Integrators who automate warehouses need a driverless counterbalanced fork stacker to run under their own fleet software. It takes pallets from floor, conveyor and rack, where nothing may reach under or beside the load. It works two shifts in dry, dusty halls at 5 to 40 °C, on level concrete among people on foot, and charges itself in pauses. Loose stacks must ride leaning back and be set down level. People nearby must be able to stop it, and staff need a screen to work with it.

Pallets are to EN 13698-1, entered from the 800 mm end. Buyers change forks themselves, so these must hang to ISO 2328 class 2. The halls' navigation reflectors are 400 mm high, centred 2300 mm above the floor. ISO 3691-4 and ISO 22915 apply.

We build 150 a year. Our works saws, cuts, bends, machines, welds and paints. Regular suppliers cast, forge, extrude, mould plastics and rubber, cut gears, and build hydraulics and electronics.

| Target or limit | Value |
|---|---|
| Rated load, centred 500 mm from the fork face | 1500 kg |
| Load on a full-depth pallet, centred at 600 mm | 1200 kg |
| Highest rack beam served | 2700 mm |
| Time from floor to top, loaded | 40 s at most |
| Travel speed, loaded | 1.2 m/s at least |
| Aisle for a 90° turn with a 1200 mm deep pallet, with 200 mm to spare | 3500 mm at most |
| Height, forks down | 2600 mm at most |
| Width | 1250 mm at most |
| Mass, empty | 3200 kg at most |
| Floor joints crossed | 10 mm high |
| Work between charges, 15 pallets an hour, 50 m each way | 3 h at least |
| Cost to make | €40,000 at most |
| Tooling | €25,000 at most |

## Design

## What a load ahead of the axle costs

I measure from the load axle. The fork face lies 175 mm in front of it, so the rated load tips with 1500 × 0.675 = 1012 kg m. A full-depth pallet gives 1200 × 0.775 = 930 kg m, so the rated load governs. I ask the empty truck to answer with 1.4 times the worst, 1417 kg m. At 2700 kg its centre of mass must then lie 525 mm behind the axle.

Every millimetre between axle and fork face costs ballast. That decides several choices below.

| Choice | Taken | Rejected, and why |
|---|---|---|
| Mast | Two stages, chained 2:1 | One stage: its top rollers stand 3360 mm up at full lift, so the rails would pass the 2600 mm limit |
| Tilt | Whole mast | Tilting the carriage: some 100 mm more overhang asks for 210 kg m more from the truck |
| Lift | One central cylinder | Two at the sides: they clear a driver's view, but there is no driver |
| Drive | One steered wheel at the rear | Two driven load wheels: better grip when loaded, but two motors, gearboxes and brakes |
| Ballast | Flame-cut steel slabs | Cast iron: needs a pattern, and at 7.2 against 7.85 kg/dm³ a 400 mm stack grows to 436 mm |

## Turning in the aisle

The drive wheel stands 1140 mm behind the load axle and steers 90° each way, so the truck turns about the middle of that axle. The bumper's outer corner then sweeps 1489 mm and the pallet's corner 1432 mm. With 200 mm to spare the aisle is 3121 mm.

The load wheels run outside short legs, and the mast stands between the legs. The bumper sets the width at 1120 mm.

When loaded, the drive wheel keeps only (1417 − 1012) / 1.14 = 355 kg, and each load wheel takes about 1920 kg. The 210 × 85 mm treads are rated for 2200 kg. The 45 mm axle carries that load 47.5 mm outside its leg: 18.9 kN × 47.5 mm is 898 N m, or 100 MPa in C45.

## Reaching the 2700 mm beam under a low door

A pallet's opening is 100 mm high. The fork tops must therefore pass 2800 mm, with something over to clear the beam. I give the forks 3000 mm of travel from 60 mm, so they reach 3060 mm. The cylinder moves 1500 mm, and the closed mast is 1922 mm high over its roller brackets.

At full lift the stages still hold each other by rollers 300 mm apart. The carriage rollers have the same spacing. The rated load hangs 633 mm ahead of them, and 14.7 × 633 / 300 / 2 gives 15.5 kN each, or 16 kN with the carriage's own weight. Bending in each inner rail is about 4.65 kN m. A channel 110 mm deep with 15 mm walls sees 60 MPa.

The contact is harder on the rails than the bending. A 79.6 mm roller with a 33 mm tread presses at 670 MPa, a little over the 635 MPa (1.79 × 355) at which S355 first yields below the surface. The tracks will roll in and then settle, as the shakedown limit of S355 in free rolling is 4 × 355 / √3 = 820 MPa. Their wear needs a test.

Acetal glides take the side loads. Shims set their play to 0.5 mm, because welded rails vary.

## Lifting with one cylinder

The cylinder carries load and carriage twice over, plus the inner mast: 2 × (14.7 + 1.7) + 1.8 = 34.6 kN. A 60 mm bore needs 122 bar for that and gives 45 kN at 160 bar. A 3.3 cm³ pump at 2800 rpm delivers 9.2 l/min. Allowing for leakage, that is 50 mm/s at the rod, 100 mm/s at the forks and 30 s to the top.

At full lift an acetal guide on the inner mast holds the barrel's top. The free 50 mm rod is 1555 mm long, and taken as pinned at both ends it buckles at 263 kN.

## Holding the mast back

The mast pivots 140 mm behind the load axle. The load pulls it forward with 14.7 × 0.815 = 12 kN m. Mast weight and 1° of forward lean at full height bring this to about 14 kN m. Two 50/30 mm cylinders pull 420 mm above the pivot and give 16.9 kN m at 160 bar. Their 37 mm stroke covers 1° forward to 4° back. An inclinometer lets the truck level its forks.

## One wheel that drives, steers and brakes

| Axis | Needed | Available |
|---|---|---|
| Traction | 0.82 kN rolling + 0.84 kN for 0.2 m/s² = 208 N m | 4 kW motor through 24:1: 300 N m rated; gearbox 700 N m |
| Steering | Scrub on the spot at the wheel's 1800 kg rating: 0.6 × 17.7 kN × 80 / 4 mm = 212 N m | 400 W servo through 354:1: 380 N m |

The unit hangs on a 150 × 270 mm crossed-roller ring. The ring's seat and both pinion pilots are cut in one set-up after welding, which fixes the gear centres.

The 25 N m spring brake can ask for 25 × 24 / 0.125 = 4.8 kN at the tread. Braking with the cover leading presses the drive wheel down. Loaded and with the forks leading, braking lifts it and it would skid, so I limit that direction to 0.3 m/s. How much the loaded wheel holds with the cover leading is to be tested. The same test measures the stopping distance with full load, and I set the scanners' stop fields longer than that before release.

## Ballast and body from plate

Four slabs and two rear weights make 1090 kg and give 887 kg m. Chassis, drive, battery and covers, about 1035 kg, add some 620 kg m even at a mean of 0.6 m. The masts and carriage take back about 50.

At 150 a year the cost limits favour cut plate and welding over castings. They also favour a vacuum-formed cover over an injection-moulded one.

| Pieces | Material | Process and what it asks |
|---|---|---|
| Body plates, floor, skirt | S235, mostly 20 mm | Laser, the skirt's corners rolled; threads cut in the plate |
| Slabs and rear weights | S235, 100 and 120 mm | Flame cutting; wide bolt holes |
| Legs, drive plate | S355 | Cut; fits machined after welding |
| Mast rails | S355 channel | Sawn; the inner pair bevelled for ground-flush seams |
| Cheeks, ears, lugs, crossbars | S355 | Cut or sawn; pin seats finished in line after welding |
| Axles and pins | C45 | Turned |
| Roller stubs | S355 | Turned; must weld |
| Steering gear, pinions | 42CrMo4 | Turned, hobbed |
| Pivot bushes | Phosphor bronze | Turned |
| Glides | Acetal | Turned |
| Rear cover | ABS | Vacuum formed; 3° draft, large radii |
| Bus bars | Copper | Laser, tinned |
| Controller plates | Aluminium 5052 | Laser, tapped |

Forks, motors, gearbox, bearings, chains, cylinders, power unit, battery and sensors are bought.

## Seeing, stopping and wiring

The navigation laser stands on a side post with its window at 2264 to 2310 mm, level with the reflectors. Safety scanners sit on both rear corners, with a rubber edge round the bumper. There are three stop buttons, a 21.5 inch touch screen, and contacts on one side that charge the battery at 100 A.

The carriage cable runs over a groove in one chain sheave, so it follows the forks without a reel. The traction leads arch over the motor and are longest straight ahead, so steering only slackens them. The lift hose crosses to the mast 85 mm above the pivot and hardly moves with tilt.

## Building and reaching it

Weldments are machined and painted first. The gearbox with its wheel goes in from below with the chassis on trestles, the traction motor from above. Slabs, electrical plates and battery are lowered in from above. Then come the mast, carriage, forks, screen frame, bumper, laser post and covers.

The battery lifts out under the lid, the oil filler is reached through the side door, and the motor controllers are behind the rear cover.

## Check against the brief

| Target | Verdict |
|---|---|
| 1500 kg at 500 mm | Lift force met, 122 of 160 bar; stability and rail wear to be tested |
| 1200 kg at 600 mm | Tips less than the rated load; same test |
| 2700 mm beam | Met: fork tops at 3060 mm |
| 40 s to the top | Met by calculation: 30 s |
| 1.2 m/s loaded | Met cover first, 1.38 m/s; missed forks first or with raised forks, 0.3 m/s |
| Aisle 3500 mm | Met: 3121 mm |
| Height 2600 mm | Met: 2352 mm |
| Width 1250 mm | Met: 1120 mm |
| Mass 3200 kg | Met by estimate: 2700 kg |
| 10 mm joints | Clearance met, 15 mm under the anti-tip pads. Missed loaded with the forks leading: raising 3845 kg by 10 mm takes 377 J, but 0.3 m/s brings 189 J and the drive wheel's grip about 95 J. Cover leading, to be tested |
| 3 h between charges | To be tested: a pallet takes 68 kJ rolling / 0.7 + 52 kJ lifting / 0.6 = 184 kJ; 15 an hour plus 0.2 kW is 0.97 kW, so 80 % of 4.8 kWh lasts 4 h |
| EN 13698-1 pallets | Met: forks 540 mm over the outsides in a 600 mm opening |
| ISO 2328 class 2 | Met: 407 mm over the carriage lips |
| Nothing under or beside the load | Met: the load wheels end 70 mm behind the fork face |
| Two shifts, charging in pauses | Open: an hour's work takes 0.97 / 2.4 kW = 0.4 h at 100 A; the buyer has yet to say whether the pauses give that |
| Dust, 5 to 40 °C | Not shown: the fan needs a filter, and the drives' heat at 40 °C must be worked out |
| Buyers' fleet software | Computer and radio are drawn; the link has to be written and tried |
| ISO 3691-4, ISO 22915 | Missed forks first, where no safety-rated device detects people; the rest to be tested |
| Cost and tooling | Not costed; plate ballast, the single drive and the formed cover serve them, but all parts and tools must be priced before release |

Going faster with the forks leading would take brakes on the load wheels. I therefore ask the buyer: is 0.3 m/s enough for the last metres to a rack or conveyor, and can routes be laid so that loaded trucks cross joints with the cover leading and the forks lowered? The model below can't be released without a yes to both.

These weak spots stay open:
- The drive wheel has little grip when loaded: pulling 1.66 kN with 3.48 kN on the wheel asks for friction of 0.48, and for more when starting with the cover leading, which lifts the wheel. If the floor gives less, the truck must start more gently or carry more rear ballast.
- A raised mast and backrest hide nearly 40° of the laser's view. A reflector plan that works with the rest has to be drawn up.
- The rail tracks start slightly above first yield. If they wear too fast in the test, the rails need a harder steel.

The gravest is another: no safety scanner looks along the forks, so that side relies on low speed and on keeping people away from the rack face. Before release it needs a safety-rated sensor that stops the truck for people ahead of the forks, also with a pallet on them. Scanners beside the fender noses, 520 mm out from the middle, would not do: the pallet's end lies 1287 mm ahead of them and its corners 120 mm further in, so their sight lines meet only 1287 × 400 / 120 = 4290 mm beyond the pallet. What has to be worked out is where a sensor can see past the load, and how high the forks must then ride. The model below still lacks this sensor.

design.py (build123d, millimetres) builds the pieces and their assembly, and ends with product, the parts list, where each made piece names the folder of its shop programs. Its other words: bodies: what moves as one, the first standing still; joins: how the copies of a body hold; joints: a tree, each at 0 in the pose drawn; loops: pins that close a linkage; couples: gears, screws, belts and cables; rolls: how it runs on the floor; cables: drawn only; order: each copy with the way it comes from, and how far; show: about six seconds of the product at work; along: threaded on before the wire is fixed; carries: the load of its use; yearly: how many are made in a year; spec: the ratings, loads, sizes and flows of such a product; drives: what moves each axis; tools: tool points with their payload; unit: two parts of one bought reducer or screw. Part 1 of 4:

FILE: design.py
"""Driverless counterbalanced fork stacker, 1500 kg. x = 0 on the load axle, forks toward -x, near side -y."""
import functools
import math

from build123d import *


def sin(a):
    return math.sin(math.radians(a))


def cos(a):
    return math.cos(math.radians(a))


def tan(a):
    return math.tan(math.radians(a))


def grid(xs, ys):
    return [(x, y) for x in xs for y in ys]


def both(v):
    return (-v, v)


def ring(r, count, start=0):
    return [(r * cos(start + 360 * k / count), r * sin(start + 360 * k / count)) for k in range(count)]


SIDES = (-1, 1)  # near, far
UP, DOWN, FORE, AFT, NEAR, FAR = (0, 0, 1), (0, 0, -1), (-1, 0, 0), (1, 0, 0), (0, -1, 0), (0, 1, 0)
PITCH = {3: 0.5, 4: 0.7, 5: 0.8, 6: 1, 8: 1.25, 10: 1.5, 12: 1.75, 16: 2, 20: 2.5}
TAP_DRILL = {3: 2.5, 4: 3.3, 5: 4.2, 6: 5, 8: 6.8, 10: 8.5, 12: 10.2, 16: 14, 20: 17.5}
CLEAR = {3: 3.4, 4: 4.5, 5: 5.5, 6: 6.6, 8: 9, 10: 11, 12: 13.5, 16: 17.5, 20: 22}
EDGE_BREAK = 0.3  # filed or sanded on the cut edges that a hand meets; small pieces are tumbled instead

# Chassis
GROUND = 40
BODY_HALF, WALL = 415, 20
BAY_HALF = BODY_HALF - WALL
FRONT_X, BULKHEAD_X, BODY_END = 240, 945, 995
BODY_TOP, BROW_X, BROW_ANGLE = 1002, 360, 30
BROW_Z = BODY_TOP - (BROW_X - FRONT_X) * tan(BROW_ANGLE)
BEAM_Z = 955
LID_T, LID_BEND_R, LID_END = 3, 4, BULKHEAD_X - 2
LID_SCREWS, LID_HOLE = (420, 650, 880), 8  # wide, for the welded chassis
DOOR, DOOR_T = (480, 905, 232, 835), 2  # x0, x1, z0, z1
DOOR_OPENING = (525, 860, 290, 780)
DOOR_SCREWS = grid((501, 884), (253, 533, 813))
PULL_AT, PULL_SIZE = (692, 745), (110, 28)
LID_PULL_DROP, LID_PULL_Y = 70, both(130)  # down the slope that faces the mast
STOP_AT, STOP_PLATE_D, STOP_PLATE_T, STOP_HOLE, STOP_SCREWS = (378, 945), 70, 2, 36, 27
BUTTON_HOLE = 22.3  # 22 mm panel devices, IEC 60947-5-1
CABLE_NOTCH, STRIP_T = (85, 345, 900), 3  # sides and floor of the cable way over the bulkhead
HOSE_HOLE, MAST_CABLE_HOLE = (-240, 200), (140, 650)  # in the front wall
FAN_AT, FAN_SCREWS = (560, 880), grid(both(71.5 / 2), both(71.5 / 2))  # far side
CHARGE_AT, CHARGE_SCREWS, CHARGE_PADS = (610, 650), grid(both(115), both(65)), both(50)  # far side
LEG_Y, LEG_T, LEG_TOP, LEG_NOSE = 345, 40, 215, 65
LEG_HOLES = [(-30, 185), (205, 75)]  # for the boring fixture
SILL_T, SILL_END, WHEEL_ARCH = 60, 565, 120
FENDER_T, FENDER_NOSE = 10, -88
SKIRT_HALF, SKIRT_X, SKIRT_R, SKIRT_T, SKIRT_TOP = 405, 1325, 100, 8, 238
GUARD, GUARD_T, GUARD_Z = (360, 150), 3, 155
GUARD_OPENING, GUARD_SCREWS = (280, 90), grid(both(165), both(60))
SKIRT_CABLE_HOLE = (1170, 140)
WEB_Y, DECK_Z, DECK_T, DECK_END = 215, 382, 25, 1305  # drive plate on two webs
DECK_SEAT, DECK_HOLES = 3, grid((1000, 1280), both(185))  # depth of the slewing ring's seat; holes for the boring fixture
DECK_FOOT = DECK_Z - DECK_SEAT
DECK_TOP = DECK_FOOT + DECK_T

# Counterweights
SLAB, SLAB_T, SLAB_COUNT = (560, 937, 385), 100, 4  # x0, x1, half width
SLAB_BOLTS = grid((600, 895), both(345))
SLAB_TOP = GROUND + WALL + SLAB_COUNT * SLAB_T
TRAY_T, WEIGHT_ROD_L = 10, 465
TRAY_TOP = SLAB_TOP + TRAY_T
REAR_WEIGHT, REAR_WEIGHT_T = (980, 1285, 45, 370), 120  # x0, x1, z0, z1
REAR_WEIGHT_BOLTS = grid((1060, 1220), (270,))
PAD_X, PAD_D, PAD_H = 1235, 70, 30

# Load wheels
WHEEL_D, WHEEL_W, WHEEL_Y, HUB_D, HUB_RECESS = 210, 85, 390, 170, (150, 8)
AXLE_Z = WHEEL_D / 2
AXLE_D, BEARING_D, BEARING_W, BEARING_TRACK, BEARING_LIP = 45, 100, 25, 66, 44  # two 6309 bearings a wheel
BEARING_AT = (4, 49)  # one at each face of the hub
BEARING_END = BEARING_AT[1] + BEARING_W
AXLE_SETBACK = 2  # the axle ends inside the outer bearing, so the end bolt clamps the rings on a leg of any rolled thickness
AXLE_L = WHEEL_Y - LEG_Y + BEARING_END - AXLE_SETBACK
AXLE_SPACER_L = WHEEL_Y + BEARING_AT[0] - LEG_Y - LEG_T
CAP_D, CAP_T, CAP_SCREWS = 134, 4, ring(59, 6)

# Steered drive
DRIVE_X, DRIVE_WHEEL_D, DRIVE_WHEEL_W = 1140, 250, 80
DRIVE_Z = DRIVE_WHEEL_D / 2
WHEEL_SCREWS = ring(49, 5, 90)
HELICAL_RATIO, BEVEL_RATIO, LAYSHAFT_Y = 4, 6, 87.5
CASE_TOP, MOTOR_FLANGE_TOP, MOTOR_TOP = 320, 420, 650
SLEW_BORE, SLEW_OD, SLEW_H, SLEW_PITCH = 150, 270, 35, 212
SLEW_Z = DECK_Z - SLEW_H
SLEW_INNER, SLEW_OUTER = ring(92, 8, 22.5), ring(123, 10, 18)  # no screw head stands before the centre switch
SLEW_SEAT = SLEW_OD + 0.1
CASE_SCREWS, CASE_DOWEL, CASE_DOWEL_D = ring(90, 2), (0, -92), 8  # hold and clock gear case, gear and inner ring without the motor
DOWEL_SLOT = (10, CASE_DOWEL_D + 0.03, 10)  # length, width, depth; it points at the axis, so the pilot centres the gear and the dowel only clocks it
TERMINAL_Y, TERMINAL_TOP = -100, 620  # the motor's terminals face away from its controller, so its leads are longest straight ahead
MODULE, GEAR_TEETH, PINION_TEETH, BACKLASH = 3, 94, 17, 0.2
GEAR_W, GEAR_BORE, PINION_W, PINION_BORE, KEY_W = 25, 120, 26, 20, 6
GEAR_PILOT_H = 4.5  # ends short of the motor's spigot, so the motor's screws clamp the slewing ring
PINION_Z = CASE_TOP - 0.5
MESH = MODULE * (GEAR_TEETH + PINION_TEETH) / 2
PINION_ANGLES = (-67.5, 67.5)  # steering motor, steering encoder
PINION_AT = [(DRIVE_X + MESH * cos(a), MESH * sin(a)) for a in PINION_ANGLES]
PINION_PILOT, PINION_FLANGE_SCREWS = 60, grid(both(32), both(32))
STOP_D, STOP_PINS = 16, [(DRIVE_X + 121 * cos(77), s * 121 * sin(77)) for s in SIDES]  # the dog meets them at 92.5 degrees
DOG_T, DOG_W, DOG_REACH = 8, 28, 130
CENTRE_SWITCH_X, CENTRE_SWITCH_SCREWS = 992, both(14)
SWITCH_FACE, SWITCH_GAP = 12, 2  # both inductive switches: range 4, and no steel but the target within three ranges ahead, IEC 60947-5-2

# Mast
LIFT, RISE = 3000, 1065  # fork travel; how far the inner mast stands out
STROKE = LIFT / 2
RAIL_W, RAIL_H, RAIL_T, RAIL_FOOT = 110, 53, 15, GROUND
RAIL_X, INNER_X = -45, -42
NEST = 58  # from one rail's back to the next
OUTER_Y = 310
INNER_Y, CARRIAGE_Y = OUTER_Y - NEST, OUTER_Y - 2 * NEST
OUTER_TOP, INNER_TOP = 1825, 1900
INNER_BACK = INNER_X + RAIL_W / 2
FLANGE_Y, FLANGE_W, FLANGE_T = 225, 75, 15
WELD_BEVEL = 8  # on each inner rail's rear heel; the running flange's MAG seam fills it from end to end and is ground flush for the head roller
TRACK = RAIL_W - 2 * RAIL_T
# The rated load presses each carriage roller with 16 kN and each mast roller with 13 kN: 670 and 610 MPa under the tread
ROLLER_BASE, ROLLER_TREAD = 300, 33  # between the carriage's rollers, and between the mast's at full lift
ROLLER_D, ROLLER_W, ROLLER_BORE, FOOT_ROLLER_Z = TRACK - 0.4, 28, 40, 80
HEAD_ROLLER = (INNER_BACK - TRACK / 2, FOOT_ROLLER_Z + STROKE + ROLLER_BASE)
KEEPER, KEEPER_Z = (12, 30), 250  # holds the head rollers when the empty mast leans back
STUB_COLLAR, STUB_L, GLIDE_D, GLIDE_T, SHIM_T = 6, 34.1, 48, 7.4, 1  # the shims are chosen to leave 0.5 of side play
SPIGOT_D, SPIGOT_L = 12, 7  # on the mast pin, for the head glide
CHEEK_T, CHEEK_TOP = 25, 750
PIVOT = (140, 115)
PIVOT_PIN_L, PIN_FLANGE, PIN_SCREWS = 74, (80, 10), ring(30, 3, 270)
SHANK_D, SHANK_L, HUB_FLOAT = 45, 45.7, 0.4  # the head roller lies between the mast pin's shoulder and its glide
MAST_PIN_L = SHANK_L + ROLLER_W + HUB_FLOAT
PIN_SHIM_T = 1.5  # under the mast pin's flange; chosen from 0.5 to 3 to suit the ear and leave 0.5 of side play
BUSH_OD, GREASE_Z, GREASE_D = 50, 48, 3.5
FOOT_BEAM, SHELF = (40, 80, 45, 165), (-100, 80, 30)  # x0, x1, z0, z1; nose, half width, thickness
LOW_BAR = (45, 75, 495, 575)
MID_BAR_Z, MID_BAR_T, TOP_BAR_Z, TOP_BAR_T, BAR_FRONT = 1370, 40, 1735, 25, 40
TIE_Z, TIE_H, TIE_T = 260, 50, 15
GUIDE_T, GUIDE_HALF, GUIDE_WALL, GUIDE_SCREWS = 20, 60, 10, both(35)  # on the tie; it holds the barrel's top at full lift
CROWN_T, CROWN_HALF, CROWN_FRONT, HEAD_H = 40, 166, -92, 165
CROWN_Z = INNER_TOP - CROWN_T
NECK_R = 20  # where the crown's necks leave it; the mast head's seams end outside this radius
HEAD_OPENING = CROWN_HALF + NECK_R + 4  # half width
SHEAVE, SHEAVE_Y, SHEAVE_R, SHEAVE_W = (10, CROWN_Z - 70), 120, 50, 39
CHAIN_Y, MAST_CABLE_Y = 114.5, 133
ANCHOR_L, ANCHOR_STAND, ANCHOR_NUT_H = 130, 50, 14.8  # each end takes up 33, so 3 % of the chain in all
RAM_BORE, RAM_ROD, RAM_TUBE, RAM_L, RAM_SCREWS = 60, 50, 72, 1730, both(52)
RAM_Z = FOOT_BEAM[2] + SHELF[2]
RAM_FLOOR, RAM_INLET, RAM_PORT = 30, 22, HOSE_HOLE[1] - RAM_Z  # over the cylinder's foot: the bore's floor, the inlet under it, and the hose's port
FEED_X, FEED_D, FEED_BORE = 52, 14, 10  # steel pipe from the port down to the inlet
TILT_Y, TILT_Z, TILT_FRONT, TILT_REAR = 250, 535, 115, 406
TILT_CLOSED, TILT_TRAVEL = 261.5, 37  # the pistons end the tilt at 4 degrees back and 1 forward
TILT_PORTS = (50, 120)
CLEVIS_D, CLEVIS_GAP, LUG_T, LUG_REACH = 25, 40, 20, 40
CLEVIS_GRIP, CLEVIS_FLANGE, CLEVIS_SCREWS = CLEVIS_GAP + 2 * LUG_T, (55, 6), grid(both(20), (0,))
TILT_BEAM = (TILT_REAR + LUG_REACH, TILT_REAR + LUG_REACH + 40, 485, 585)
SIDE_SENSOR, SENSOR_ARM_Z, SENSOR_SCREWS = (-68, -415), 835, both(30)
DRAW_WIRE, DRAW_WIRE_SCREWS = (-45, 300), grid(both(30), both(48))
DRAW_WIRE_Y = 372
JUNCTION, JUNCTION_SCREWS = (72, 215), both(42)
TILT_SENSOR, TILT_SENSOR_SCREWS = (72, 0), both(26)  # under the mid bar
MID_BAR_CABLES = [(70, MAST_CABLE_Y + 15), (60, 285)]
MAST_SWITCH, MAST_SWITCH_SCREWS, PLUG_LEAN = (53, 275), both(12), 62
FLAG = (10, 30, 60)

# Carriage, forks and backrest; z from the top face of the blades
FORK_LOW = 60
FORK_Z = FORK_LOW + 2 * RISE
FORK_FACE, FORK_W, FORK_T, FORK_L, HEEL_R = -175, 100, 40, 920, (30, 45)  # under the load; the heel is upset to 50
FORK_Y = 220  # 30 to spare on each side in the 600 opening of an EN 13698-1 pallet
FORK_TAPER, FORK_TIP_T, FORK_GROOVE = 430, 20, (6, 6, 10)  # groove: width, depth, below the top face
GROOVE_END, GROOVE_R, WAY_ANGLE = -90, 20, 20
POCKET, NOSE, NOSE_SCREWS = (38, 44), (32, 42, 14), both(14)  # in the tip
POCKET_X, WAY_RUN = POCKET[0] - FORK_L, (FORK_W - FORK_GROOVE[1]) / 2 / tan(WAY_ANGLE)
BAR_X, BAR_T, BAR_H, BAR_HALF = FORK_FACE + FORK_T, 30, 100, 430
BAR_BACK = BAR_X + BAR_T
BAR_LOW = 152 - FORK_T  # ISO 2328 class 2B: 152 drop, 407 over the lips, lips 16 x 13 with flanks of 20 degrees
BAR_HIGH, LIP_T, LIP_H, LIP_FLANK = BAR_LOW + 407, 16, 13, 20
NOTCH_W, NOTCH_PITCH, REMOVAL_SLOT = 16, 55, 90  # for the latches, and to take a fork off
NOTCHES = sorted(s * (FORK_Y + k * NOTCH_PITCH) for s in SIDES for k in range(-2, 3))
HOOK_H, HOOK_W, HOOK_T, HOOK_PLAY, LATCH_X = 40, 80, BAR_T - 1, 0.5, 12
HOOK_TOP = HOOK_H + 1 - LIP_H
SHANK_TOP = BAR_HIGH + 40
CARRIAGE_T, CARRIAGE_FOOT, CARRIAGE_ROLLERS = 25, -38, (0, ROLLER_BASE)
RELIEF_D, RELIEF_AT = 50, (BAR_BACK - 15, BAR_LOW - 12)  # in each carriage plate's front edge; it eases the end of the lower bar's seam
TOP_STOP, OVERRUN = (30, 50), 10  # side and height; it meets the crown this far past full lift
TOP_STOP_Z = CROWN_Z + STROKE - FORK_LOW - LIFT - OVERRUN
CHAIN_LUG_Z, CHAIN_LUG_T = 52, 25
BACKREST_TOP, BACKREST_RAIL, BACKREST_R, BACKREST_PITCH, BACKREST_BARS = 985, 660, 50, 145, 5
HOOP_W, HOOP_T, SLAT_W, SLAT_T = 30, 10, 20, 10
BACKREST_SCREWS = (BAR_LOW + 55, BAR_HIGH - 55)
CAMERA_SCREWS, CAMERA_Z = both(35), BAR_LOW + 70
ARM_Z, ARM_T, ARM_TIP = BAR_HIGH - 45, 10, 58

# Rear cover and control panel
COVER_X, COVER_Z, COVER_TOP, COVER_HALF, COVER_WALL = 997, 240, 1008, 417, 4.4
COVER_DEPTH, COVER_CORNER = (340, 312), (110, 75, 40)  # at the hem and the shoulder; and on top
SHOULDER, TUCK, DRAFT, RIM_R = 120, 55, 3, 10
KNEE, SEAT_DROP, SEAT_SLOPE, SEAT_R = 178, 14, 60, 40
KNEE_AT = (COVER_X + KNEE, COVER_TOP - SEAT_DROP - KNEE * tan(DRAFT))
SCOOP = ((292, COVER_TOP), (186, 705))  # half width, height
RECESS, RECESS_X, RECESS_Z = (260, 150), 1308, 630
TAB, TAB_Z, TAB_SCREW = (80, 60, 6), (330, 850), 60  # the screws stand aft of the laser post
PANEL_T, PANEL_R, PANEL_TOP, PANEL_DROP, PANEL_HALF = 4, 38, 174, 258, (270, 202)
PANEL_BEND = SEAT_SLOPE - DRAFT
HATCH, HATCH_X, HATCH_T = (135, 380), -98, 8
HATCH_SCREWS, PANEL_SCREWS = grid((HATCH_X - 52, HATCH_X + 52), both(172)), grid((225,), both(170))
MAIN_STOP, KEY_SWITCH, PUSH_BUTTONS = (90, 0), (175, -70), [(175, 0), (175, 70)]

# Screen frame
TUBE, TUBE_WALL, TUBE_R = 50, 3, 6
FRAME_X, FRAME_Y, FRAME_TOP, BEAM_HALF = BULKHEAD_X + TUBE / 2, 330, 1505, 411
BEAM_TOP = BEAM_Z + TUBE
FRAME_SCREWS, FRAME_CABLES = grid((BULKHEAD_X + 12,), both(378)), grid((FRAME_X + 9,), (-FRAME_Y, 0, FRAME_Y))
FRAME_SPACER_D, FRAME_SPACER_L = 12, 48  # it passes the beam's upper wall, so the screw clamps the lower wall alone
FRAME_SPACER_Z = BEAM_Z + TUBE_WALL
SCREEN, SCREEN_Z, GLASS, GLASS_Z, SCREEN_PLATE_T = (604, 386, 48), 1260, (476, 268), 25, 3
SCREEN_PLATE_X = BULKHEAD_X + 4
VESA = grid(both(50), both(50))  # VESA 100, M4
LAMP_Z, LAMP_SCREWS = 1370, both(32)

# Laser post
POST, POST_WALL, POST_X, POST_FOOT, POST_TOP = (150, 100), 4, 960, 690, 2142
POST_FLANGE, POST_FLANGE_T = (835, BODY_END - 5, 625, 950), 12
POST_SCREWS, POST_CABLE = [(858, 655), (965, 655), (858, 790), (858, 925)], (915, 920)
POST_Y = BODY_HALF + POST_FLANGE_T + POST[1] / 2
POST_CAP_T, LASER_GAP, LASER_PLATE_T = 8, 30, 6
LASER_Z = POST_TOP + POST_CAP_T + LASER_GAP + LASER_PLATE_T
LASER_SPACERS, LASER_SCREWS, ROOF_RODS = grid(both(58), both(25)), grid(both(30), both(30)), grid(both(55), both(55))
HEIGHT, ROOF_T, ROOF = 2350, 4, 128
ROOF_ROD_L = HEIGHT - ROOF_T - LASER_Z
TOP_CAMERA_X, TOP_CAMERA_SCREWS = -105, both(22)
AERIAL_Z, AERIAL_SCREWS = 2115, both(28)

# Bumper and scanners
BUMPER_START, BUMPER_HALF, BUMPER_X, BUMPER_R = 675, 520, 1405, 190
BUMPER_TOP, BUMPER_T, RIM_H, RIM_T, EDGE = 75, 8, 40, 6, 40
BUMPER_LUG = (50, 45, 25)
BUMPER_SCREWS = grid((720, 940), both(BODY_HALF + 28)) + grid((SKIRT_X + 28,), both(250))
EDGE_CABLE_HOLE = (SKIRT_CABLE_HOLE[0], BUMPER_HALF - 35)
SCANNER, SCANNER_SCREWS, SHELF_T = (1328, 425), [(-50, 22), (22, -50)], 10
SHELF_START, SHELF_SCREWS = 995, [(1030, 440), (1200, 440)]

# Electrics and hydraulics
PLATE_T = 8
HEAT_PLATE, HEAT_PLATE_SCREWS = (370, 440, 895), grid(both(170), (460, 600, 740))
HEAT_X = BULKHEAD_X + WALL + PLATE_T
CONTROLLER, CONTROLLER_AT, TERMINAL_H = (155, 212), [(-275, 770), (275, 770)], 65  # pump, traction
PLUS_Z, MINUS_Z, PHASE_Z, PHASES = 45, 5, -70, (-45, 0, 45)
STEER_DRIVER, STEER_DRIVER_AT = (140, 170), (-275, 545)
CONTACTOR, CONTACTOR_AT, FUSE, FUSE_AT, STUDS = (150, 50), (-65, 858), (150, 44), (105, 858), both(40)
STEER_FUSE_AT = (-120, 520)
BUS_W, BUS_T = 25, 4
CONTROL_PLATE, CONTROL_PLATE_SCREWS = (385, 690, 915), grid((-370, -30, 370), (702, 903))
CONTROL_X = FRONT_X + WALL + PLATE_T
COMPUTER, COMPUTER_AT = (200, 170), (-255, 802)
SAFETY, SAFETY_AT = (110, 120), (-90, 802)
CONVERTER, CONVERTER_AT = (90, 170), (315, 802)
RADIO, RADIO_AT, HORN, HORN_AT = (80, 60), (60, 875), (80, 60), (190, 875)
BOARD, BOARD_AT, BOARD_T, BOARD_LIFT = (150, 100), (120, 765), 1.6, 10
BOARD_HOLES = grid(both(BOARD[0] / 2 - 6), both(BOARD[1] / 2 - 6)) + [(-13, -28), (13, 28)]
BOARD_PLUGS = {**{name: (-52 + 26 * k, -38) for k, name in enumerate(("computer", "safety", "drives", "valves", "supply"))},
               **{name: (-52 + 26 * k, 38) for k, name in enumerate(("brake", "near lamp", "far lamp", "horn", "fan"))}}
BATTERY, BATTERY_AT, BATTERY_SCREWS = (230, 500, 430), (805, -70), grid(both(50), both(268))  # beside the cables, so that it can be hoisted out
PUMP_X, PUMP_Z, PUMP_SCREWS = 350, 330, grid(both(102), both(48))
TANK, SOLENOID_X, SOLENOID_Z = (164, 400, -260, -57), 44, both(20)  # width, length, floor, roof
FILLER, FILLER_TOP, PRESSURE_SENSOR = (58, -178), 300, (-30, 100, -15)  # the filler is reached through the door
TANK_NECK, PUMP_MOTOR_SCREWS, GEAR_PUMP_SCREWS = 59, grid(both(46), (0,)), grid((0,), both(26))


def facing(at, way):
    """The place at a point whose z looks along way; its y is up unless way is upright."""
    across = Vector(UP).cross(Vector(way))
    return Location(Plane(at, x_dir=across if across.length > 1e-6 else AFT, z_dir=way))


def upright(y0, y1):
    """The place of a plate drawn in x and z that fills y0 to y1."""
    return facing((0, max(y0, y1), 0), NEAR)


def pair(y, t):
    return [upright(s * y, s * (y + t)) for s in SIDES]


def across(x):
    """The place of a plate drawn in y and z whose front face is at x."""
    return facing((x, 0, 0), AFT)


def moved(points, at, angle=0):
    return [(at[0] + x * cos(angle) - y * sin(angle), at[1] + x * sin(angle) + y * cos(angle)) for x, y in points]


def corners(size):
    """The four fixing holes of an electrical unit."""
    return grid(both(size[0] / 2 - 8), both(size[1] / 2 - 8))


def mirrored(*points):
    """An outline that is the same on both sides of y = 0, from its half on +y."""
    return [*points, *[(x, -y) for x, y in points[::-1]]]


def outline(*points):
    Polygon(*points, align=None)


def field(x0, x1, y0, y1, r=0, mode=Mode.ADD):
    with Locations(((x0 + x1) / 2, (y0 + y1) / 2)):
        RectangleRounded(x1 - x0, y1 - y0, r, mode=mode) if r else Rectangle(x1 - x0, y1 - y0, mode=mode)


def holes(d, points):
    with Locations(*points):
        Circle(d / 2, mode=Mode.SUBTRACT)


def round_off(sketch, r, *points):
    fillet([sketch.vertices().sort_by_distance((*p, 0))[0] for p in points], r)


def break_edges(plate):
    """Chamfers the outline, the openings and the sharp corners of a flat or bent plate."""
    normals = {}
    for face in plate.faces():
        for edge in face.edges():
            normals.setdefault(edge, []).append(face.normal_at(edge @ 0.5))
    chamfer([edge for edge, n in normals.items() if not edge.is_closed and n[0].dot(n[-1]) < 0.6 and not plate.part.is_inside(edge @ 0.5 + (n[0] - n[-1]) * EDGE_BREAK)], EDGE_BREAK)


def break_ends(bar, axis=Axis.Z):
    """Chamfers both sawn ends of a section."""
    levels = bar.edges().group_by(axis)
    chamfer(levels[0] + levels[-1], EDGE_BREAK)


def block(x0, x1, y0, y1, z0, z1, r=0, mode=Mode.ADD):
    solid = Solid.make_box(x1 - x0, y1 - y0, z1 - z0, Plane((x0, y0, z0)))
    add(solid.fillet(r, solid.edges().filter_by(Axis.Z)) if r else solid, mode=mode)


def rod(d, start, way, length, mode=Mode.ADD):
    add(Solid.make_cylinder(d / 2, length, Plane(start, z_dir=way)), mode=mode)


def bosses(d, z0, z1, points=((0, 0),), mode=Mode.ADD):
    add([Solid.make_cylinder(d / 2, z1 - z0, Plane((x, y, z0))) for x, y in points], mode=mode)


def bores(d, z0, z1, points=((0, 0),)):
    bosses(d, z0, z1, points, Mode.SUBTRACT)


def blind_thread(d, depth, at, way, drilled=0):
    """A tapped hole; its drill goes at least three pitches deeper and ends in a point."""
    r, deep = TAP_DRILL[d] / 2, max(drilled, depth + 3 * PITCH[d])
    rod(d, at, way, depth, Mode.SUBTRACT)
    rod(2 * r, at, way, deep, Mode.SUBTRACT)
    add(Solid.make_cone(r, 0, r / tan(59), Plane(Vector(at) + Vector(way) * deep, z_dir=way)), mode=Mode.SUBTRACT)


def section(*points):
    """Half the section of a round piece, as (radius, height)."""
    with BuildSketch(Plane.XZ) as half:
        outline(*points)
    return half.sketch


def sleeve(bore, od, length, c=0.5):
    a, b = bore / 2, od / 2
    return section((a + c, 0), (b - c, 0), (b, c), (b, length - c), (b - c, length), (a + c, length), (a, length - c), (a, c))


def teeth(count, bore):
    """The face of an involute gear, with a tooth on +x."""
    pitch = MODULE * count / 2
    base, tip, root = pitch * cos(20), pitch + MODULE, pitch - 1.25 * MODULE
    start = max(base, root)

    def half(r):
        a = math.acos(base / r)
        return math.degrees((math.pi * MODULE / 2 - BACKLASH) / (2 * pitch) + tan(20) - math.radians(20) - math.tan(a) + a)

    radii = [start + (tip - start) * k / 4 for k in range(5)]
    flank = [(root, half(start))] * (root < base) + [(r, half(r)) for r in radii]
    tooth = [(r, -a) for r, a in flank] + flank[::-1]
    with BuildSketch() as face:
        outline(*[(r * cos(a + 360 * k / count), r * sin(a + 360 * k / count)) for k in range(count) for r, a in tooth])
        holes(bore, [(0, 0)])
    return face.sketch


# ---------------------------------------------------------------- chassis
def make_side(far):
    with BuildPart() as side:
        with BuildSketch() as flat:
            outline((FRONT_X, GROUND), (BODY_END, GROUND), (BODY_END, BEAM_Z), (BULKHEAD_X, BEAM_Z), (BULKHEAD_X, BODY_TOP), (BROW_X, BODY_TOP), (FRONT_X, BROW_Z))
            round_off(flat, 2 * LID_BEND_R, (BROW_X, BODY_TOP))
            holes(STOP_HOLE, [STOP_AT])
            holes(5, moved(grid(both(STOP_SCREWS), (0,)), STOP_AT))
            if far:  # fan, charging plate and laser post
                holes(76, [FAN_AT])
                holes(4, moved(FAN_SCREWS, FAN_AT))
                holes(6, moved(CHARGE_SCREWS, CHARGE_AT))
                holes(30, [*moved(grid(CHARGE_PADS, (0,)), CHARGE_AT), POST_CABLE])
                holes(10, POST_SCREWS)
            else:
                field(*DOOR_OPENING, 25, Mode.SUBTRACT)
                holes(6, DOOR_SCREWS)
        extrude(amount=WALL)
        break_edges(side)
        for x in LID_SCREWS:
            blind_thread(6, 15, (x, BODY_TOP, WALL / 2), NEAR)
    return side.part


def make_near_side():
    return make_side(False)


def make_far_side():
    return make_side(True)


def make_front_wall():
    with BuildPart() as wall:
        with BuildSketch():
            field(-BAY_HALF, BAY_HALF, GROUND, BROW_Z - 3)
            for y in both(TILT_Y):  # the tilt cylinders pass here
                field(y - 38, y + 38, TILT_Z - 40, TILT_Z + 52, 20, Mode.SUBTRACT)
            holes(36, [HOSE_HOLE, MAST_CABLE_HOLE])
            holes(8, moved(PUMP_SCREWS, (0, PUMP_Z)))
            holes(6, CONTROL_PLATE_SCREWS)
        extrude(amount=WALL)
        break_edges(wall)
    return wall.part


def make_bulkhead():
    with BuildPart() as wall:
        with BuildSketch():
            field(-BAY_HALF, BAY_HALF, GROUND, BEAM_Z)
            field(*CABLE_NOTCH, BEAM_Z + 40, 15, Mode.SUBTRACT)
            holes(6, HEAT_PLATE_SCREWS)
        extrude(amount=WALL)
        break_edges(wall)
        for x, y in FRAME_SCREWS:
            blind_thread(8, 18, (y, BEAM_Z, x - BULKHEAD_X), NEAR)
    return wall.part


def make_edge_strip():
    y0, y1, z = CABLE_NOTCH
    with BuildPart() as strip:
        with BuildSketch():
            field(y0, y1, z, BEAM_Z + 40, 15)
            field(y0 + STRIP_T, y1 - STRIP_T, z + STRIP_T, BEAM_Z + 40, 15 - STRIP_T, Mode.SUBTRACT)
            field(y0, y1, BEAM_Z - 2, BEAM_Z + 40, mode=Mode.SUBTRACT)
        extrude(amount=WALL)
    return strip.part


def make_floor():
    with BuildPart() as floor:
        with BuildSketch():
            field(FRONT_X + WALL, BULKHEAD_X, -BAY_HALF, BAY_HALF)
            holes(20, SLAB_BOLTS)
        extrude(amount=WALL)
    return floor.part


def make_leg():
    with BuildPart() as leg:
        with BuildSketch() as flat:
            field(-LEG_NOSE, FRONT_X, GROUND, LEG_TOP)
            round_off(flat, 50, (-LEG_NOSE, GROUND))
            holes(AXLE_D + 0.03, [(0, AXLE_Z)])
            holes(BUSH_OD, [PIVOT])
            holes(CLEAR[10], LEG_HOLES)
        extrude(amount=LEG_T)
        break_edges(leg)
    return leg.part


def make_sill():
    with BuildPart() as sill:
        with BuildSketch():
            field(WHEEL_ARCH / 2, SILL_END, GROUND, LEG_TOP)
            holes(2 * WHEEL_ARCH, [(0, AXLE_Z)])
            field(0, WHEEL_ARCH, GROUND, AXLE_Z, mode=Mode.SUBTRACT)
        extrude(amount=SILL_T)
        break_edges(sill)
    return sill.part


def make_fender():
    out = BODY_HALF + SILL_T
    with BuildPart() as fender:
        with BuildSketch() as flat:
            outline((FENDER_NOSE, LEG_Y), (FRONT_X, LEG_Y), (FRONT_X, BODY_HALF), (SILL_END, BODY_HALF), (SILL_END, out), (FENDER_NOSE, out))
            round_off(flat, 20, (FENDER_NOSE, out), (FENDER_NOSE, LEG_Y))
        extrude(amount=FENDER_T / 2, both=True)
        break_edges(fender)
    return fender.part


def make_flat_bar(size, half):
    with BuildPart() as bar:
        Box(size[1] - size[0], size[3] - size[2], 2 * half)
    return bar.part


def bar_place(size):
    return facing(((size[0] + size[1]) / 2, 0, (size[2] + size[3]) / 2), NEAR)


def make_tilt_beam():
    return make_flat_bar(TILT_BEAM, BAY_HALF)


def make_lug(reach, half, nose):
    with BuildPart() as lug:
        with BuildSketch() as flat:
            outline((-reach, -half), (nose, -nose), (nose, nose), (-reach, half))
            round_off(flat, nose - 5, (nose, -nose), (nose, nose))
            holes(CLEVIS_D + 0.1, [(0, 0)])
            holes(6, CLEVIS_SCREWS)
        extrude(amount=LUG_T)
    return lug.part


def make_tilt_lug():
    return make_lug(LUG_REACH, 32, 28)


def make_web():
    inside = SKIRT_X - SKIRT_T
    with BuildPart() as web:
        with BuildSketch():
            outline((BULKHEAD_X + WALL, GROUND), (inside, GROUND), (inside, SKIRT_TOP), (DECK_END, DECK_FOOT), (BULKHEAD_X + WALL, DECK_FOOT))
            holes(20, REAR_WEIGHT_BOLTS)
        extrude(amount=WALL)
        break_edges(web)
    return web.part


def drive_plate_blank():
    with BuildPart() as plate:
        with BuildSketch():
            field(BULKHEAD_X + WALL, DECK_END, *both(WEB_Y + WALL))
            holes(SLEW_PITCH, [(DRIVE_X, 0)])
            holes(CLEAR[10], moved(SLEW_OUTER, (DRIVE_X, 0)) + DECK_HOLES)
            holes(PINION_PILOT + 0.2, PINION_AT)
            holes(STOP_D - 0.02, STOP_PINS)
            holes(4, grid((CENTRE_SWITCH_X,), CENTRE_SWITCH_SCREWS))
        extrude(amount=DECK_T)
        for at, angle in zip(PINION_AT, PINION_ANGLES):
            for x, y in moved(PINION_FLANGE_SCREWS, at, angle):
                blind_thread(6, 13, (x, y, DECK_T), DOWN)
    return plate.part


def make_drive_plate():
    with BuildPart() as plate:
        add(drive_plate_blank())
        bores(SLEW_SEAT, 0, DECK_SEAT, [(DRIVE_X, 0)])  # centres the slewing ring against both pinions
    return plate.part


def u_shape(x0, x1, half, r):
    """A plan that is open toward the forks, with round rear corners."""
    with BuildSketch() as plan:
        field(x0, x1, -half, half)
        round_off(plan, r, (x1, -half), (x1, half))
    return plan.sketch


def make_skirt():
    with BuildPart() as skirt:
        extrude(u_shape(BODY_END, SKIRT_X, SKIRT_HALF, SKIRT_R), SKIRT_TOP - GROUND)
        extrude(u_shape(BODY_END, SKIRT_X - SKIRT_T, SKIRT_HALF - SKIRT_T, SKIRT_R - SKIRT_T), SKIRT_TOP - GROUND, mode=Mode.SUBTRACT)
        with BuildSketch(Plane.YZ.offset(SKIRT_X)):  # hand hole to the drive wheel
            with Locations((0, GUARD_Z - GROUND)):
                RectangleRounded(*GUARD_OPENING, 15)
            with Locations(*moved(GUARD_SCREWS, (0, GUARD_Z - GROUND))):
                Circle(3)
        extrude(amount=-SKIRT_T, mode=Mode.SUBTRACT)
        break_edges(skirt)
        rod(24, (SKIRT_CABLE_HOLE[0], -SKIRT_HALF, SKIRT_CABLE_HOLE[1] - GROUND), FAR, 2 * SKIRT_HALF, Mode.SUBTRACT)
    return skirt.part


def make_wheel_guard():
    with BuildPart() as guard:
        with BuildSketch():
            RectangleRounded(*GUARD, 6)
            holes(CLEAR[6], GUARD_SCREWS)
        extrude(amount=GUARD_T)
        break_edges(guard)
    return guard.part


def make_cover_tab():
    with BuildPart() as tab:
        with BuildSketch():
            field(0, TAB[0], *both(TAB[1] / 2))
            holes(6, [(TAB_SCREW, 0)])
        extrude(amount=TAB[2])
    return tab.part


def make_bumper_lug():
    with BuildPart() as lug:
        block(-28, BUMPER_LUG[1] - 28, *both(BUMPER_LUG[0] / 2), 0, BUMPER_LUG[2])
        bores(8, 0, BUMPER_LUG[2])
    return lug.part


def make_counterweight():
    with BuildPart() as slab:
        with BuildSketch():
            field(SLAB[0], SLAB[1], *both(SLAB[2]), 15)
            holes(24, SLAB_BOLTS)
        extrude(amount=SLAB_T)
    return slab.part


def make_battery_tray():
    with BuildPart() as tray:
        with BuildSketch():
            field(SLAB[0], SLAB[1], *both(SLAB[2]), 15)
            holes(CLEAR[20], SLAB_BOLTS)
            holes(8, moved(BATTERY_SCREWS, BATTERY_AT))
        extrude(amount=TRAY_T)
    return tray.part


def make_rear_weight():
    with BuildPart() as weight:
        with BuildSketch():
            field(*REAR_WEIGHT, 15)
            holes(CLEAR[20], REAR_WEIGHT_BOLTS)
        extrude(amount=REAR_WEIGHT_T)
        blind_thread(12, 24, (PAD_X, REAR_WEIGHT[2], REAR_WEIGHT_T / 2), FAR)
    return weight.part


def make_tip_pad():
    r = PAD_D / 2
    with BuildPart() as pad:
        revolve(section((6.75, 0), (r - 1, 0), (r, 1), (r, PAD_H - 6), (r - 6, PAD_H), (11, PAD_H), (11, 15), (6.75, 15)), Axis.Z)
    return pad.part


def lid_pull_places():
    """On the lid's slope, in the lid's own frame."""
    return [Rot(0, -BROW_ANGLE, 0) * Pos(-LID_PULL_DROP, y, LID_T) * Rot(0, 0, 90) for y in LID_PULL_Y]


def make_lid():
    slope = (BROW_X - FRONT_X) / cos(BROW_ANGLE)
    foot, knee = (-slope * cos(BROW_ANGLE), -slope * sin(BROW_ANGLE)), (-LID_T * tan(BROW_ANGLE / 2), LID_T)
    with BuildPart() as lid:
        with BuildSketch(Plane.XZ) as edge:
            outline(foot, (0, 0), (LID_END - BROW_X, 0), (LID_END - BROW_X, LID_T), knee, (foot[0] - LID_T * sin(BROW_ANGLE), foot[1] + LID_T * cos(BROW_ANGLE)))
            round_off(edge, LID_BEND_R, (0, 0))
            round_off(edge, LID_BEND_R + LID_T, knee)
        extrude(amount=BODY_HALF, both=True)
        break_edges(lid)
        bores(LID_HOLE, 0, LID_T, grid([x - BROW_X for x in LID_SCREWS], both(BODY_HALF - WALL / 2)))
        with Locations(*lid_pull_places()):
            block(*both(PULL_SIZE[0] / 2), *both(PULL_SIZE[1] / 2), -LID_T - 1, 1, 6, Mode.SUBTRACT)
    return lid.part


def make_door():
    with BuildPart() as door:
        with BuildSketch():
            field(*DOOR, 10)
            holes(CLEAR[6], DOOR_SCREWS)
        extrude(amount=DOOR_T)
        break_edges(door)
        with BuildSketch():  # this edge stays square for the pull's barbs
            with Locations(PULL_AT):
                RectangleRounded(*PULL_SIZE, 6)
        extrude(amount=DOOR_T, mode=Mode.SUBTRACT)
    return door.part


def make_pull(sheet):
    w, h = PULL_SIZE[0] / 2, PULL_SIZE[1] / 2
    with BuildPart() as pull:
        block(-w - 4, w + 4, -h - 4, h + 4, 0, 2, 8)
        block(-w + 0.1, w - 0.1, -h + 0.1, h - 0.1, -16, 0, 6)
        with BuildSketch(Plane.YZ):  # barbs behind the sheet
            outline((h + 0.5, -sheet - 0.1), (-h - 0.5, -sheet - 0.1), (-h + 0.1, -8), (h - 0.1, -8))
        extrude(amount=15, both=True)
        block(-w + 1.6, w - 1.6, -h + 1.6, h - 1.6, -14.5, 2, 4.5, Mode.SUBTRACT)
    return pull.part


def make_stop_plate():
    with BuildPart() as plate:
        with BuildSketch():
            Circle(STOP_PLATE_D / 2)
            holes(BUTTON_HOLE, [(0, 0)])
            holes(CLEAR[5], grid(both(STOP_SCREWS), (0,)))
        extrude(amount=STOP_PLATE_T)
    return plate.part


# ---------------------------------------------------------------- load wheels
def make_axle():
    r = AXLE_D / 2 - 0.008  # g6: the inner rings stand still, and the end bolt clamps them
    with BuildPart() as axle:
        revolve(section((0, -7), (29, -7), (30, -6), (30, 0), (r, 0), (r, AXLE_L - 1), (r - 1, AXLE_L), (0, AXLE_L)), Axis.Z)
        blind_thread(16, 32, (0, 0, AXLE_L), DOWN)
    return axle.part


def make_axle_spacer():
    with BuildPart() as spacer:
        revolve(sleeve(AXLE_D + 0.3, 56, AXLE_SPACER_L), Axis.Z)
    return spacer.part


def make_bearing_spacer():
    with BuildPart() as spacer:
        revolve(sleeve(AXLE_D + 0.3, 56, BEARING_AT[1] - BEARING_AT[0] - BEARING_W), Axis.Z)
    return spacer.part


def make_axle_washer():
    with BuildPart() as washer:
        with BuildSketch():
            Circle(28)
            holes(CLEAR[16], [(0, 0)])
        extrude(amount=6)
    return washer.part


def make_wheel_hub():
    r, seat, face = HUB_D / 2, BEARING_D / 2 - 0.015, WHEEL_W - HUB_RECESS[1]  # N7: the outer rings turn under the load
    with BuildPart() as hub:
        revolve(section((BEARING_LIP + 1, 0), (r - 1, 0), (r, 1), (r, WHEEL_W - 1), (r - 1, WHEEL_W), (HUB_RECESS[0] / 2 + 3, WHEEL_W), (HUB_RECESS[0] / 2, face),
                        (seat + 1, face), (seat, face - 1), (seat, BEARING_AT[0]), (BEARING_LIP, BEARING_AT[0]), (BEARING_LIP, 1)), Axis.Z)
        for x, y in CAP_SCREWS:
            blind_thread(6, 15, (x, y, face), DOWN)
    return hub.part


def make_bearing_cap():
    deep, r = WHEEL_W - HUB_RECESS[1] - BEARING_END - 0.1, BEARING_D / 2 - 0.1
    with BuildPart() as cap:
        revolve(section((BEARING_LIP, -deep), (r - 1, -deep), (r, 1 - deep), (r, 0), (CAP_D / 2, 0), (CAP_D / 2, CAP_T - 1), (CAP_D / 2 - 1, CAP_T),
                        (BEARING_LIP + 1, CAP_T), (BEARING_LIP, CAP_T - 1)), Axis.Z)
        bores(CLEAR[6], 0, CAP_T, CAP_SCREWS)
    return cap.part


def make_tyre(bore, od, width):
    with BuildPart() as tyre:
        revolve(section((bore / 2, 0), (od / 2, 0), (od / 2, width), (bore / 2, width)), Axis.Z)
        fillet(tyre.edges().filter_by(GeomType.CIRCLE).group_by(SortBy.RADIUS)[-1], 6)
    return tyre.part


def make_inner_ring(bore, track, width):
    """A bearing's inner ring; its rolling elements are drawn as one ridge."""
    a, b, w = bore / 2, track / 2, width
    with BuildPart() as inner:
        revolve(section((a + 0.6, 0), (b, 0), (b, 0.25 * w), (b + 0.25 * w, 0.5 * w), (b, 0.75 * w), (b, w), (a + 0.6, w), (a, w - 0.6), (a, 0.6)), Axis.Z)
    return inner.part


def make_outer_ring(track, width, *rim):
    b, w, z0, z1 = track / 2 + 0.05, width, rim[0][1], rim[-1][1]
    with BuildPart() as outer:
        revolve(section((b, z0), *rim, (b, z1), (b, 0.75 * w), (b + 0.25 * w, 0.5 * w), (b, 0.25 * w)), Axis.Z)
    return outer.part


def make_wheel_bearing_outer():
    r = BEARING_D / 2
    return make_outer_ring(BEARING_TRACK, BEARING_W, (r - 1, 0), (r, 1), (r, BEARING_W - 1), (r - 1, BEARING_W))


# ---------------------------------------------------------------- steered drive
def make_gear_case():
    with BuildPart() as case:
        bosses(215, 258, CASE_TOP)
        bosses(160, 258, 300, [(0, LAYSHAFT_Y)])
        bosses(GEAR_BORE - 0.1, CASE_TOP, CASE_TOP + 6)  # pilot for the steering gear
        rod(184, (0, 45, DRIVE_Z), FAR, 50)
        rod(110, (0, 95, DRIVE_Z), FAR, 45)
        block(-55, 55, 45, 125, DRIVE_Z, 258, 12)
        for x in both(70):  # ribs
            block(x - 5, x + 5, 45, 90, DRIVE_Z + 40, 258)
        bores(146, 266, 290, [(0, LAYSHAFT_Y)])
        bores(44, 266, CASE_TOP + 6)
        bores(52, 205, 266, [(0, LAYSHAFT_Y)])
        bores(36, DRIVE_Z + 40, 205, [(0, LAYSHAFT_Y)])
        rod(166, (0, 66, DRIVE_Z), FAR, 23, Mode.SUBTRACT)
        rod(80, (0, 45, DRIVE_Z), FAR, 87, Mode.SUBTRACT)
        bores(10, CASE_TOP - 24, CASE_TOP, SLEW_INNER)
        bores(8, CASE_TOP - 22, CASE_TOP, CASE_SCREWS)
        bores(CASE_DOWEL_D - 0.02, CASE_TOP - 15, CASE_TOP, [CASE_DOWEL])
    return case.part


def make_input_pinion():
    with BuildPart() as pinion:
        revolve(section((0, 266.1), (17.4, 266.1), (17.4, 292), (21.9, 292), (21.9, 324), (10, 324), (10, 296), (0, 296)), Axis.Z)
        block(0, 12.8, *both(KEY_W / 2), 296, 324, mode=Mode.SUBTRACT)  # DIN 6885 keyway
    return pinion.part


def make_layshaft():
    with BuildPart() as shaft:  # bevel pinion below, helical wheel on top; teeth drawn at their pitch surfaces
        revolve(section((0, 178), (9, 178), (12.4, 200), (12.5, 200), (12.5, 267), (69.9, 267), (69.9, 289), (0, 289)), Axis.Z)
    return shaft.part


def make_output_shaft():
    with BuildPart() as shaft:  # wheel flange, and the bevel wheel drawn at its pitch cone
        revolve(section((0, 10), (30, 10), (30, 25), (62, 25), (62, 41), (20, 41), (20, 67), (75, 67), (75, 74.8), (53, 78.2), (20, 78.2), (20, 130), (0, 130)), Axis.Z)
        bores(12, 25, 41, WHEEL_SCREWS)
    return shaft.part


def make_case_bearing(bore, od, width):
    with BuildPart() as bearing:
        revolve(sleeve(bore + 0.05, od, width, 1), Axis.Z)
    return bearing.part


def make_drive_rim():
    w = DRIVE_WHEEL_W / 2
    with BuildPart() as rim:
        revolve(section((31, 25), (30.05, 24), (30.05, 11), (82, 11), (90, -w), (100, -w), (100, w), (86, w), (80, 25)), Axis.Z)
        bores(CLEAR[12], 11, 25, WHEEL_SCREWS)
    return rim.part


def make_steering_gear():
    top, pilot = SLEW_Z - CASE_TOP, SLEW_BORE / 2 - 0.05
    with BuildPart() as gear:
        extrude(teeth(GEAR_TEETH, GEAR_BORE), GEAR_W)
        revolve(section((GEAR_BORE / 2, GEAR_W), (102, GEAR_W), (102, top), (pilot, top), (pilot, top + GEAR_PILOT_H - 1),
                        (pilot - 1, top + GEAR_PILOT_H), (GEAR_BORE / 2, top + GEAR_PILOT_H)), Axis.Z)
        bores(CLEAR[10], 0, top, SLEW_INNER)
        bores(CLEAR[8], 0, top, CASE_SCREWS)
        with BuildSketch():
            with Locations(CASE_DOWEL):
                SlotOverall(*DOWEL_SLOT[:2], rotation=90)
        extrude(amount=DOWEL_SLOT[2], mode=Mode.SUBTRACT)
    return gear.part


def make_pinion():
    with BuildPart() as pinion:
        extrude(teeth(PINION_TEETH, PINION_BORE), PINION_W)
        block(0, PINION_BORE / 2 + 2.8, *both(KEY_W / 2), 0, PINION_W, mode=Mode.SUBTRACT)  # DIN 6885 keyway
    return pinion.part


def make_slewing_inner():
    with BuildPart() as inner:
        add(make_inner_ring(SLEW_BORE, SLEW_PITCH - 4, SLEW_H))
        bores(CLEAR[10], 0, SLEW_H, SLEW_INNER)
        bores(CLEAR[8], 0, SLEW_H, CASE_SCREWS)
        bores(15, SLEW_H - 9, SLEW_H, CASE_SCREWS)
    return inner.part


def make_slewing_outer():
    r = SLEW_OD / 2
    with BuildPart() as outer:
        add(make_outer_ring(SLEW_PITCH - 4, SLEW_H, (r - 1, 0), (r, 1), (r, SLEW_H - 1), (r - 1, SLEW_H)))
        bores(10, 0, SLEW_H, SLEW_OUTER)
    return outer.part


def make_traction_housing():
    with BuildPart() as housing:
        revolve(section((22, 352), (74, 352), (74.95, 353), (74.95, DECK_Z), (102, DECK_Z), (102, MOTOR_FLANGE_TOP), (78, MOTOR_FLANGE_TOP), (78, MOTOR_TOP - 6), (72, MOTOR_TOP),
                        (26, MOTOR_TOP), (26, 628), (70, 628), (70, 405), (31, 405), (31, 380), (22, 380)), Axis.Z)
        with PolarLocations(0, 8):  # cooling ribs between the screws
            block(76, 88, -2, 2, MOTOR_FLANGE_TOP + 15, MOTOR_TOP - 15)
        block(-26, 26, TERMINAL_Y - 18, -76, 545, TERMINAL_TOP, 6)  # terminal box
        bores(CLEAR[10], DECK_Z, MOTOR_FLANGE_TOP, SLEW_INNER)
    return housing.part


def make_traction_stator():
    with BuildPart() as stator:  # laminations and end windings
        revolve(section((46, 415), (64, 415), (64, 440), (70, 440), (70, 595), (64, 595), (64, 620), (46, 620), (46, 595), (41.4, 595), (41.4, 440), (46, 440)), Axis.Z)
    return stator.part


def make_traction_rotor():
    with BuildPart() as rotor:  # shaft, cage and the brake's disc
        revolve(section((0, 297), (9, 297), (9.99, 298), (9.99, 324.1), (15, 324.1), (15, 440), (41, 440), (41, 595), (12.5, 595), (12.5, 651), (57, 651), (57, 660), (10, 660), (10, 698), (5, 698), (5, 725), (0, 725)), Axis.Z)
        block(0, 12.5, *both(KEY_W / 2 - 0.01), 300, 322)  # its key
    return rotor.part


def make_brake():
    with BuildPart() as brake:
        revolve(section((60, MOTOR_TOP), (75, MOTOR_TOP), (75, 698), (73, 700), (11, 700), (11, 660.2), (60, 660.2)), Axis.Z)
    return brake.part


def make_motor_encoder():
    with BuildPart() as encoder:
        revolve(section((5.1, 700), (29, 700), (29, 738), (27, 740), (0, 740), (0, 726), (5.1, 726)), Axis.Z)
    return encoder.part


def make_steering_dog():
    fixings = SLEW_INNER[3:5]
    with BuildPart() as dog:
        with BuildSketch() as flat:
            outline(*mirrored((-66, 46), (-96, 46), (-104, DOG_W / 2), (-DOG_REACH, DOG_W / 2)))
            holes(160, [(0, 0)])
            round_off(flat, 4, *mirrored((-104, DOG_W / 2), (-96, 46)))
            holes(CLEAR[10], fixings)
        extrude(amount=DOG_T)
    return dog.part

def make_pinion_carrier(motor):
    """The steering gear motor, or the steering encoder on its bearing block; z = 0 on the drive plate."""
    neck = PINION_Z + PINION_W + 2 - DECK_TOP
    with BuildPart() as unit:
        block(-38, 38, -38, 38, 0, 10, 6)
        revolve(section((0, neck), (25, neck), (25, -15), (PINION_PILOT / 2 - 1, -15), (PINION_PILOT / 2, -14), (PINION_PILOT / 2, 0), (0, 0)), Axis.Z)
        if motor:
            bosses(76, 10, 105)
            block(-30, 30, -30, 30, 105, 215, 8)
            bosses(54, 215, 235)
            block(30, 45, -12, 12, 180, 210, 3)  # socket
        else:
            bosses(58, 10, 70)
            bosses(16, 70, 84)  # M12 socket
        bores(25.1, neck, 5)
        bores(CLEAR[6], 0, 10, PINION_FLANGE_SCREWS)
    return unit.part


def make_pinion_shaft():
    foot, r = PINION_Z - DECK_TOP, PINION_BORE / 2 - 0.01
    with BuildPart() as shaft:
        revolve(section((0, foot + 0.5), (r - 0.5, foot + 0.5), (r, foot + 1), (r, foot + PINION_W), (12.5, foot + PINION_W), (12.5, 4.9), (0, 4.9)), Axis.Z)
        block(0, r + 2.5, *both(KEY_W / 2 - 0.01), foot + 2, foot + PINION_W - 2)  # its key
        bores(8, foot, foot + 22)
    return shaft.part


def make_centre_switch():
    with BuildPart() as switch:
        block(-14, 14, -20, 20, 0, 26, 3)
        rod(SWITCH_FACE, (0, 0, MOTOR_FLANGE_TOP + DOG_T / 2 - DECK_TOP - 1), AFT, DRIVE_X - DOG_REACH - SWITCH_GAP - CENTRE_SWITCH_X)  # sensing face
        bores(CLEAR[4], 0, 26, grid((0,), CENTRE_SWITCH_SCREWS))
    return switch.part


# ---------------------------------------------------------------- mast
def make_rail(top, side=0):
    with BuildPart() as rail:
        with BuildSketch() as face:
            field(*both(RAIL_W / 2), 0, RAIL_H)
            field(*both(RAIL_W / 2 - RAIL_T), RAIL_T, RAIL_H, mode=Mode.SUBTRACT)
            if side:
                chamfer(face.vertices().sort_by_distance((-side * RAIL_W / 2, 0, 0))[0], WELD_BEVEL)
        extrude(amount=top - RAIL_FOOT)
        break_ends(rail)
        if side:  # seat of the foot roller's stub
            rod(ROLLER_BORE + 0.2, (side * (INNER_X - RAIL_X), 0, FOOT_ROLLER_Z - RAIL_FOOT), FAR, RAIL_T, Mode.SUBTRACT)
    return rail.part


def make_outer_rail():
    return make_rail(OUTER_TOP)


def make_near_inner_rail():
    return make_rail(INNER_TOP, -1)


def make_far_inner_rail():
    return make_rail(INNER_TOP, 1)


def make_running_flange():
    with BuildPart() as flange:
        block(0, FLANGE_T, *both(FLANGE_W / 2), 0, INNER_TOP - RAIL_FOOT)
        break_ends(flange)
    return flange.part


def make_keeper_strip():
    with BuildPart() as strip:
        block(-KEEPER[0], 0, *both(KEEPER[1] / 2), 0, INNER_TOP - KEEPER_Z)
        break_ends(strip)
    return strip.part


def make_cheek():  # its front edge stays behind the path of the carriage
    x, z = PIVOT
    with BuildPart() as cheek:
        with BuildSketch() as flat:
            outline((-92, FOOT_BEAM[2] - 5), (x + 52, FOOT_BEAM[2] - 5), (x + 52, z + 62), (2, 290), (2, 450), (LOW_BAR[1] + 10, LOW_BAR[2] - 12), (LOW_BAR[1] + 10, LOW_BAR[3] + 12), (2, 620), (2, CHEEK_TOP), (-92, CHEEK_TOP))
            round_off(flat, 40, (x + 52, FOOT_BEAM[2] - 5), (x + 52, z + 62), (2, 290), (2, 450), (2, 620))
            holes(ROLLER_BORE + 0.05, [PIVOT])
            holes(8, moved(PIN_SCREWS, PIVOT))
            holes(5, moved(DRAW_WIRE_SCREWS, DRAW_WIRE))
        extrude(amount=CHEEK_T)
        break_edges(cheek)
    return cheek.part


def make_ear():
    x, z = HEAD_ROLLER
    with BuildPart() as ear:
        with BuildSketch() as flat:
            outline((-92, 1600), (2, 1600), (2, z - 48), (x + 42, z - 30), (x + 42, z + 42), (-92, z + 42))
            round_off(flat, 20, (x + 42, z + 42), (-92, z + 42))
            holes(SHANK_D, [HEAD_ROLLER])
            holes(8, moved(PIN_SCREWS, HEAD_ROLLER))
        extrude(amount=CHEEK_T)
        break_edges(ear)
    return ear.part


def make_foot_beam():
    return make_flat_bar(FOOT_BEAM, OUTER_Y)


def make_low_bar():
    return make_flat_bar(LOW_BAR, OUTER_Y)


def make_shelf():
    with BuildPart() as shelf:
        with BuildSketch() as flat:
            field(SHELF[0], FOOT_BEAM[0], *both(SHELF[1]))
            round_off(flat, 25, (SHELF[0], SHELF[1]), (SHELF[0], -SHELF[1]))
            holes(10, grid((RAIL_X,), RAM_SCREWS))
        extrude(amount=SHELF[2])
        break_edges(shelf)
    return shelf.part


def make_mid_bar():
    out, anchor = OUTER_Y + CHEEK_T, SHEAVE[0] + SHEAVE_R
    with BuildPart() as bar:
        with BuildSketch():
            outline(*mirrored((BAR_FRONT, OUTER_Y - 4), (BAR_FRONT - 4, OUTER_Y), (-70, OUTER_Y), (-70, out), (60, out), (105, 240)))
            holes(CLEAR[16], grid((anchor,), both(CHAIN_Y)))
            holes(16, MID_BAR_CABLES)
            holes(5, moved(grid((0,), JUNCTION_SCREWS), JUNCTION) + moved(grid((0,), TILT_SENSOR_SCREWS), TILT_SENSOR))
        extrude(amount=MID_BAR_T)
        break_edges(bar)
    return bar.part


def make_top_bar():
    out = OUTER_Y + CHEEK_T
    with BuildPart() as bar:
        with BuildSketch():
            outline(*mirrored((80, 170), (BAR_FRONT, 240), (BAR_FRONT, OUTER_Y - 4), (BAR_FRONT - 4, OUTER_Y), (2, OUTER_Y), (2, out), (55, out), (120, 185)))
            holes(4, moved(grid((0,), MAST_SWITCH_SCREWS), MAST_SWITCH))
        extrude(amount=TOP_BAR_T)
        break_edges(bar)
    return bar.part


def make_sensor_arm():
    x, y = SIDE_SENSOR
    with BuildPart() as arm:
        with BuildSketch() as flat:
            field(x - 24, x + 24, y - 42, -OUTER_Y)
            round_off(flat, 10, (x - 24, y - 42), (x + 24, y - 42))
            holes(4, moved(grid((0,), SENSOR_SCREWS), SIDE_SENSOR))
        extrude(amount=PLATE_T)
    return arm.part


def make_mast_tie():
    with BuildPart() as tie:
        add(make_flat_bar((0, TIE_T, 0, TIE_H), FLANGE_Y))
        for z in GUIDE_SCREWS:
            rod(CLEAR[8], (-TIE_T / 2, 0, z), AFT, TIE_T, Mode.SUBTRACT)
    return tie.part
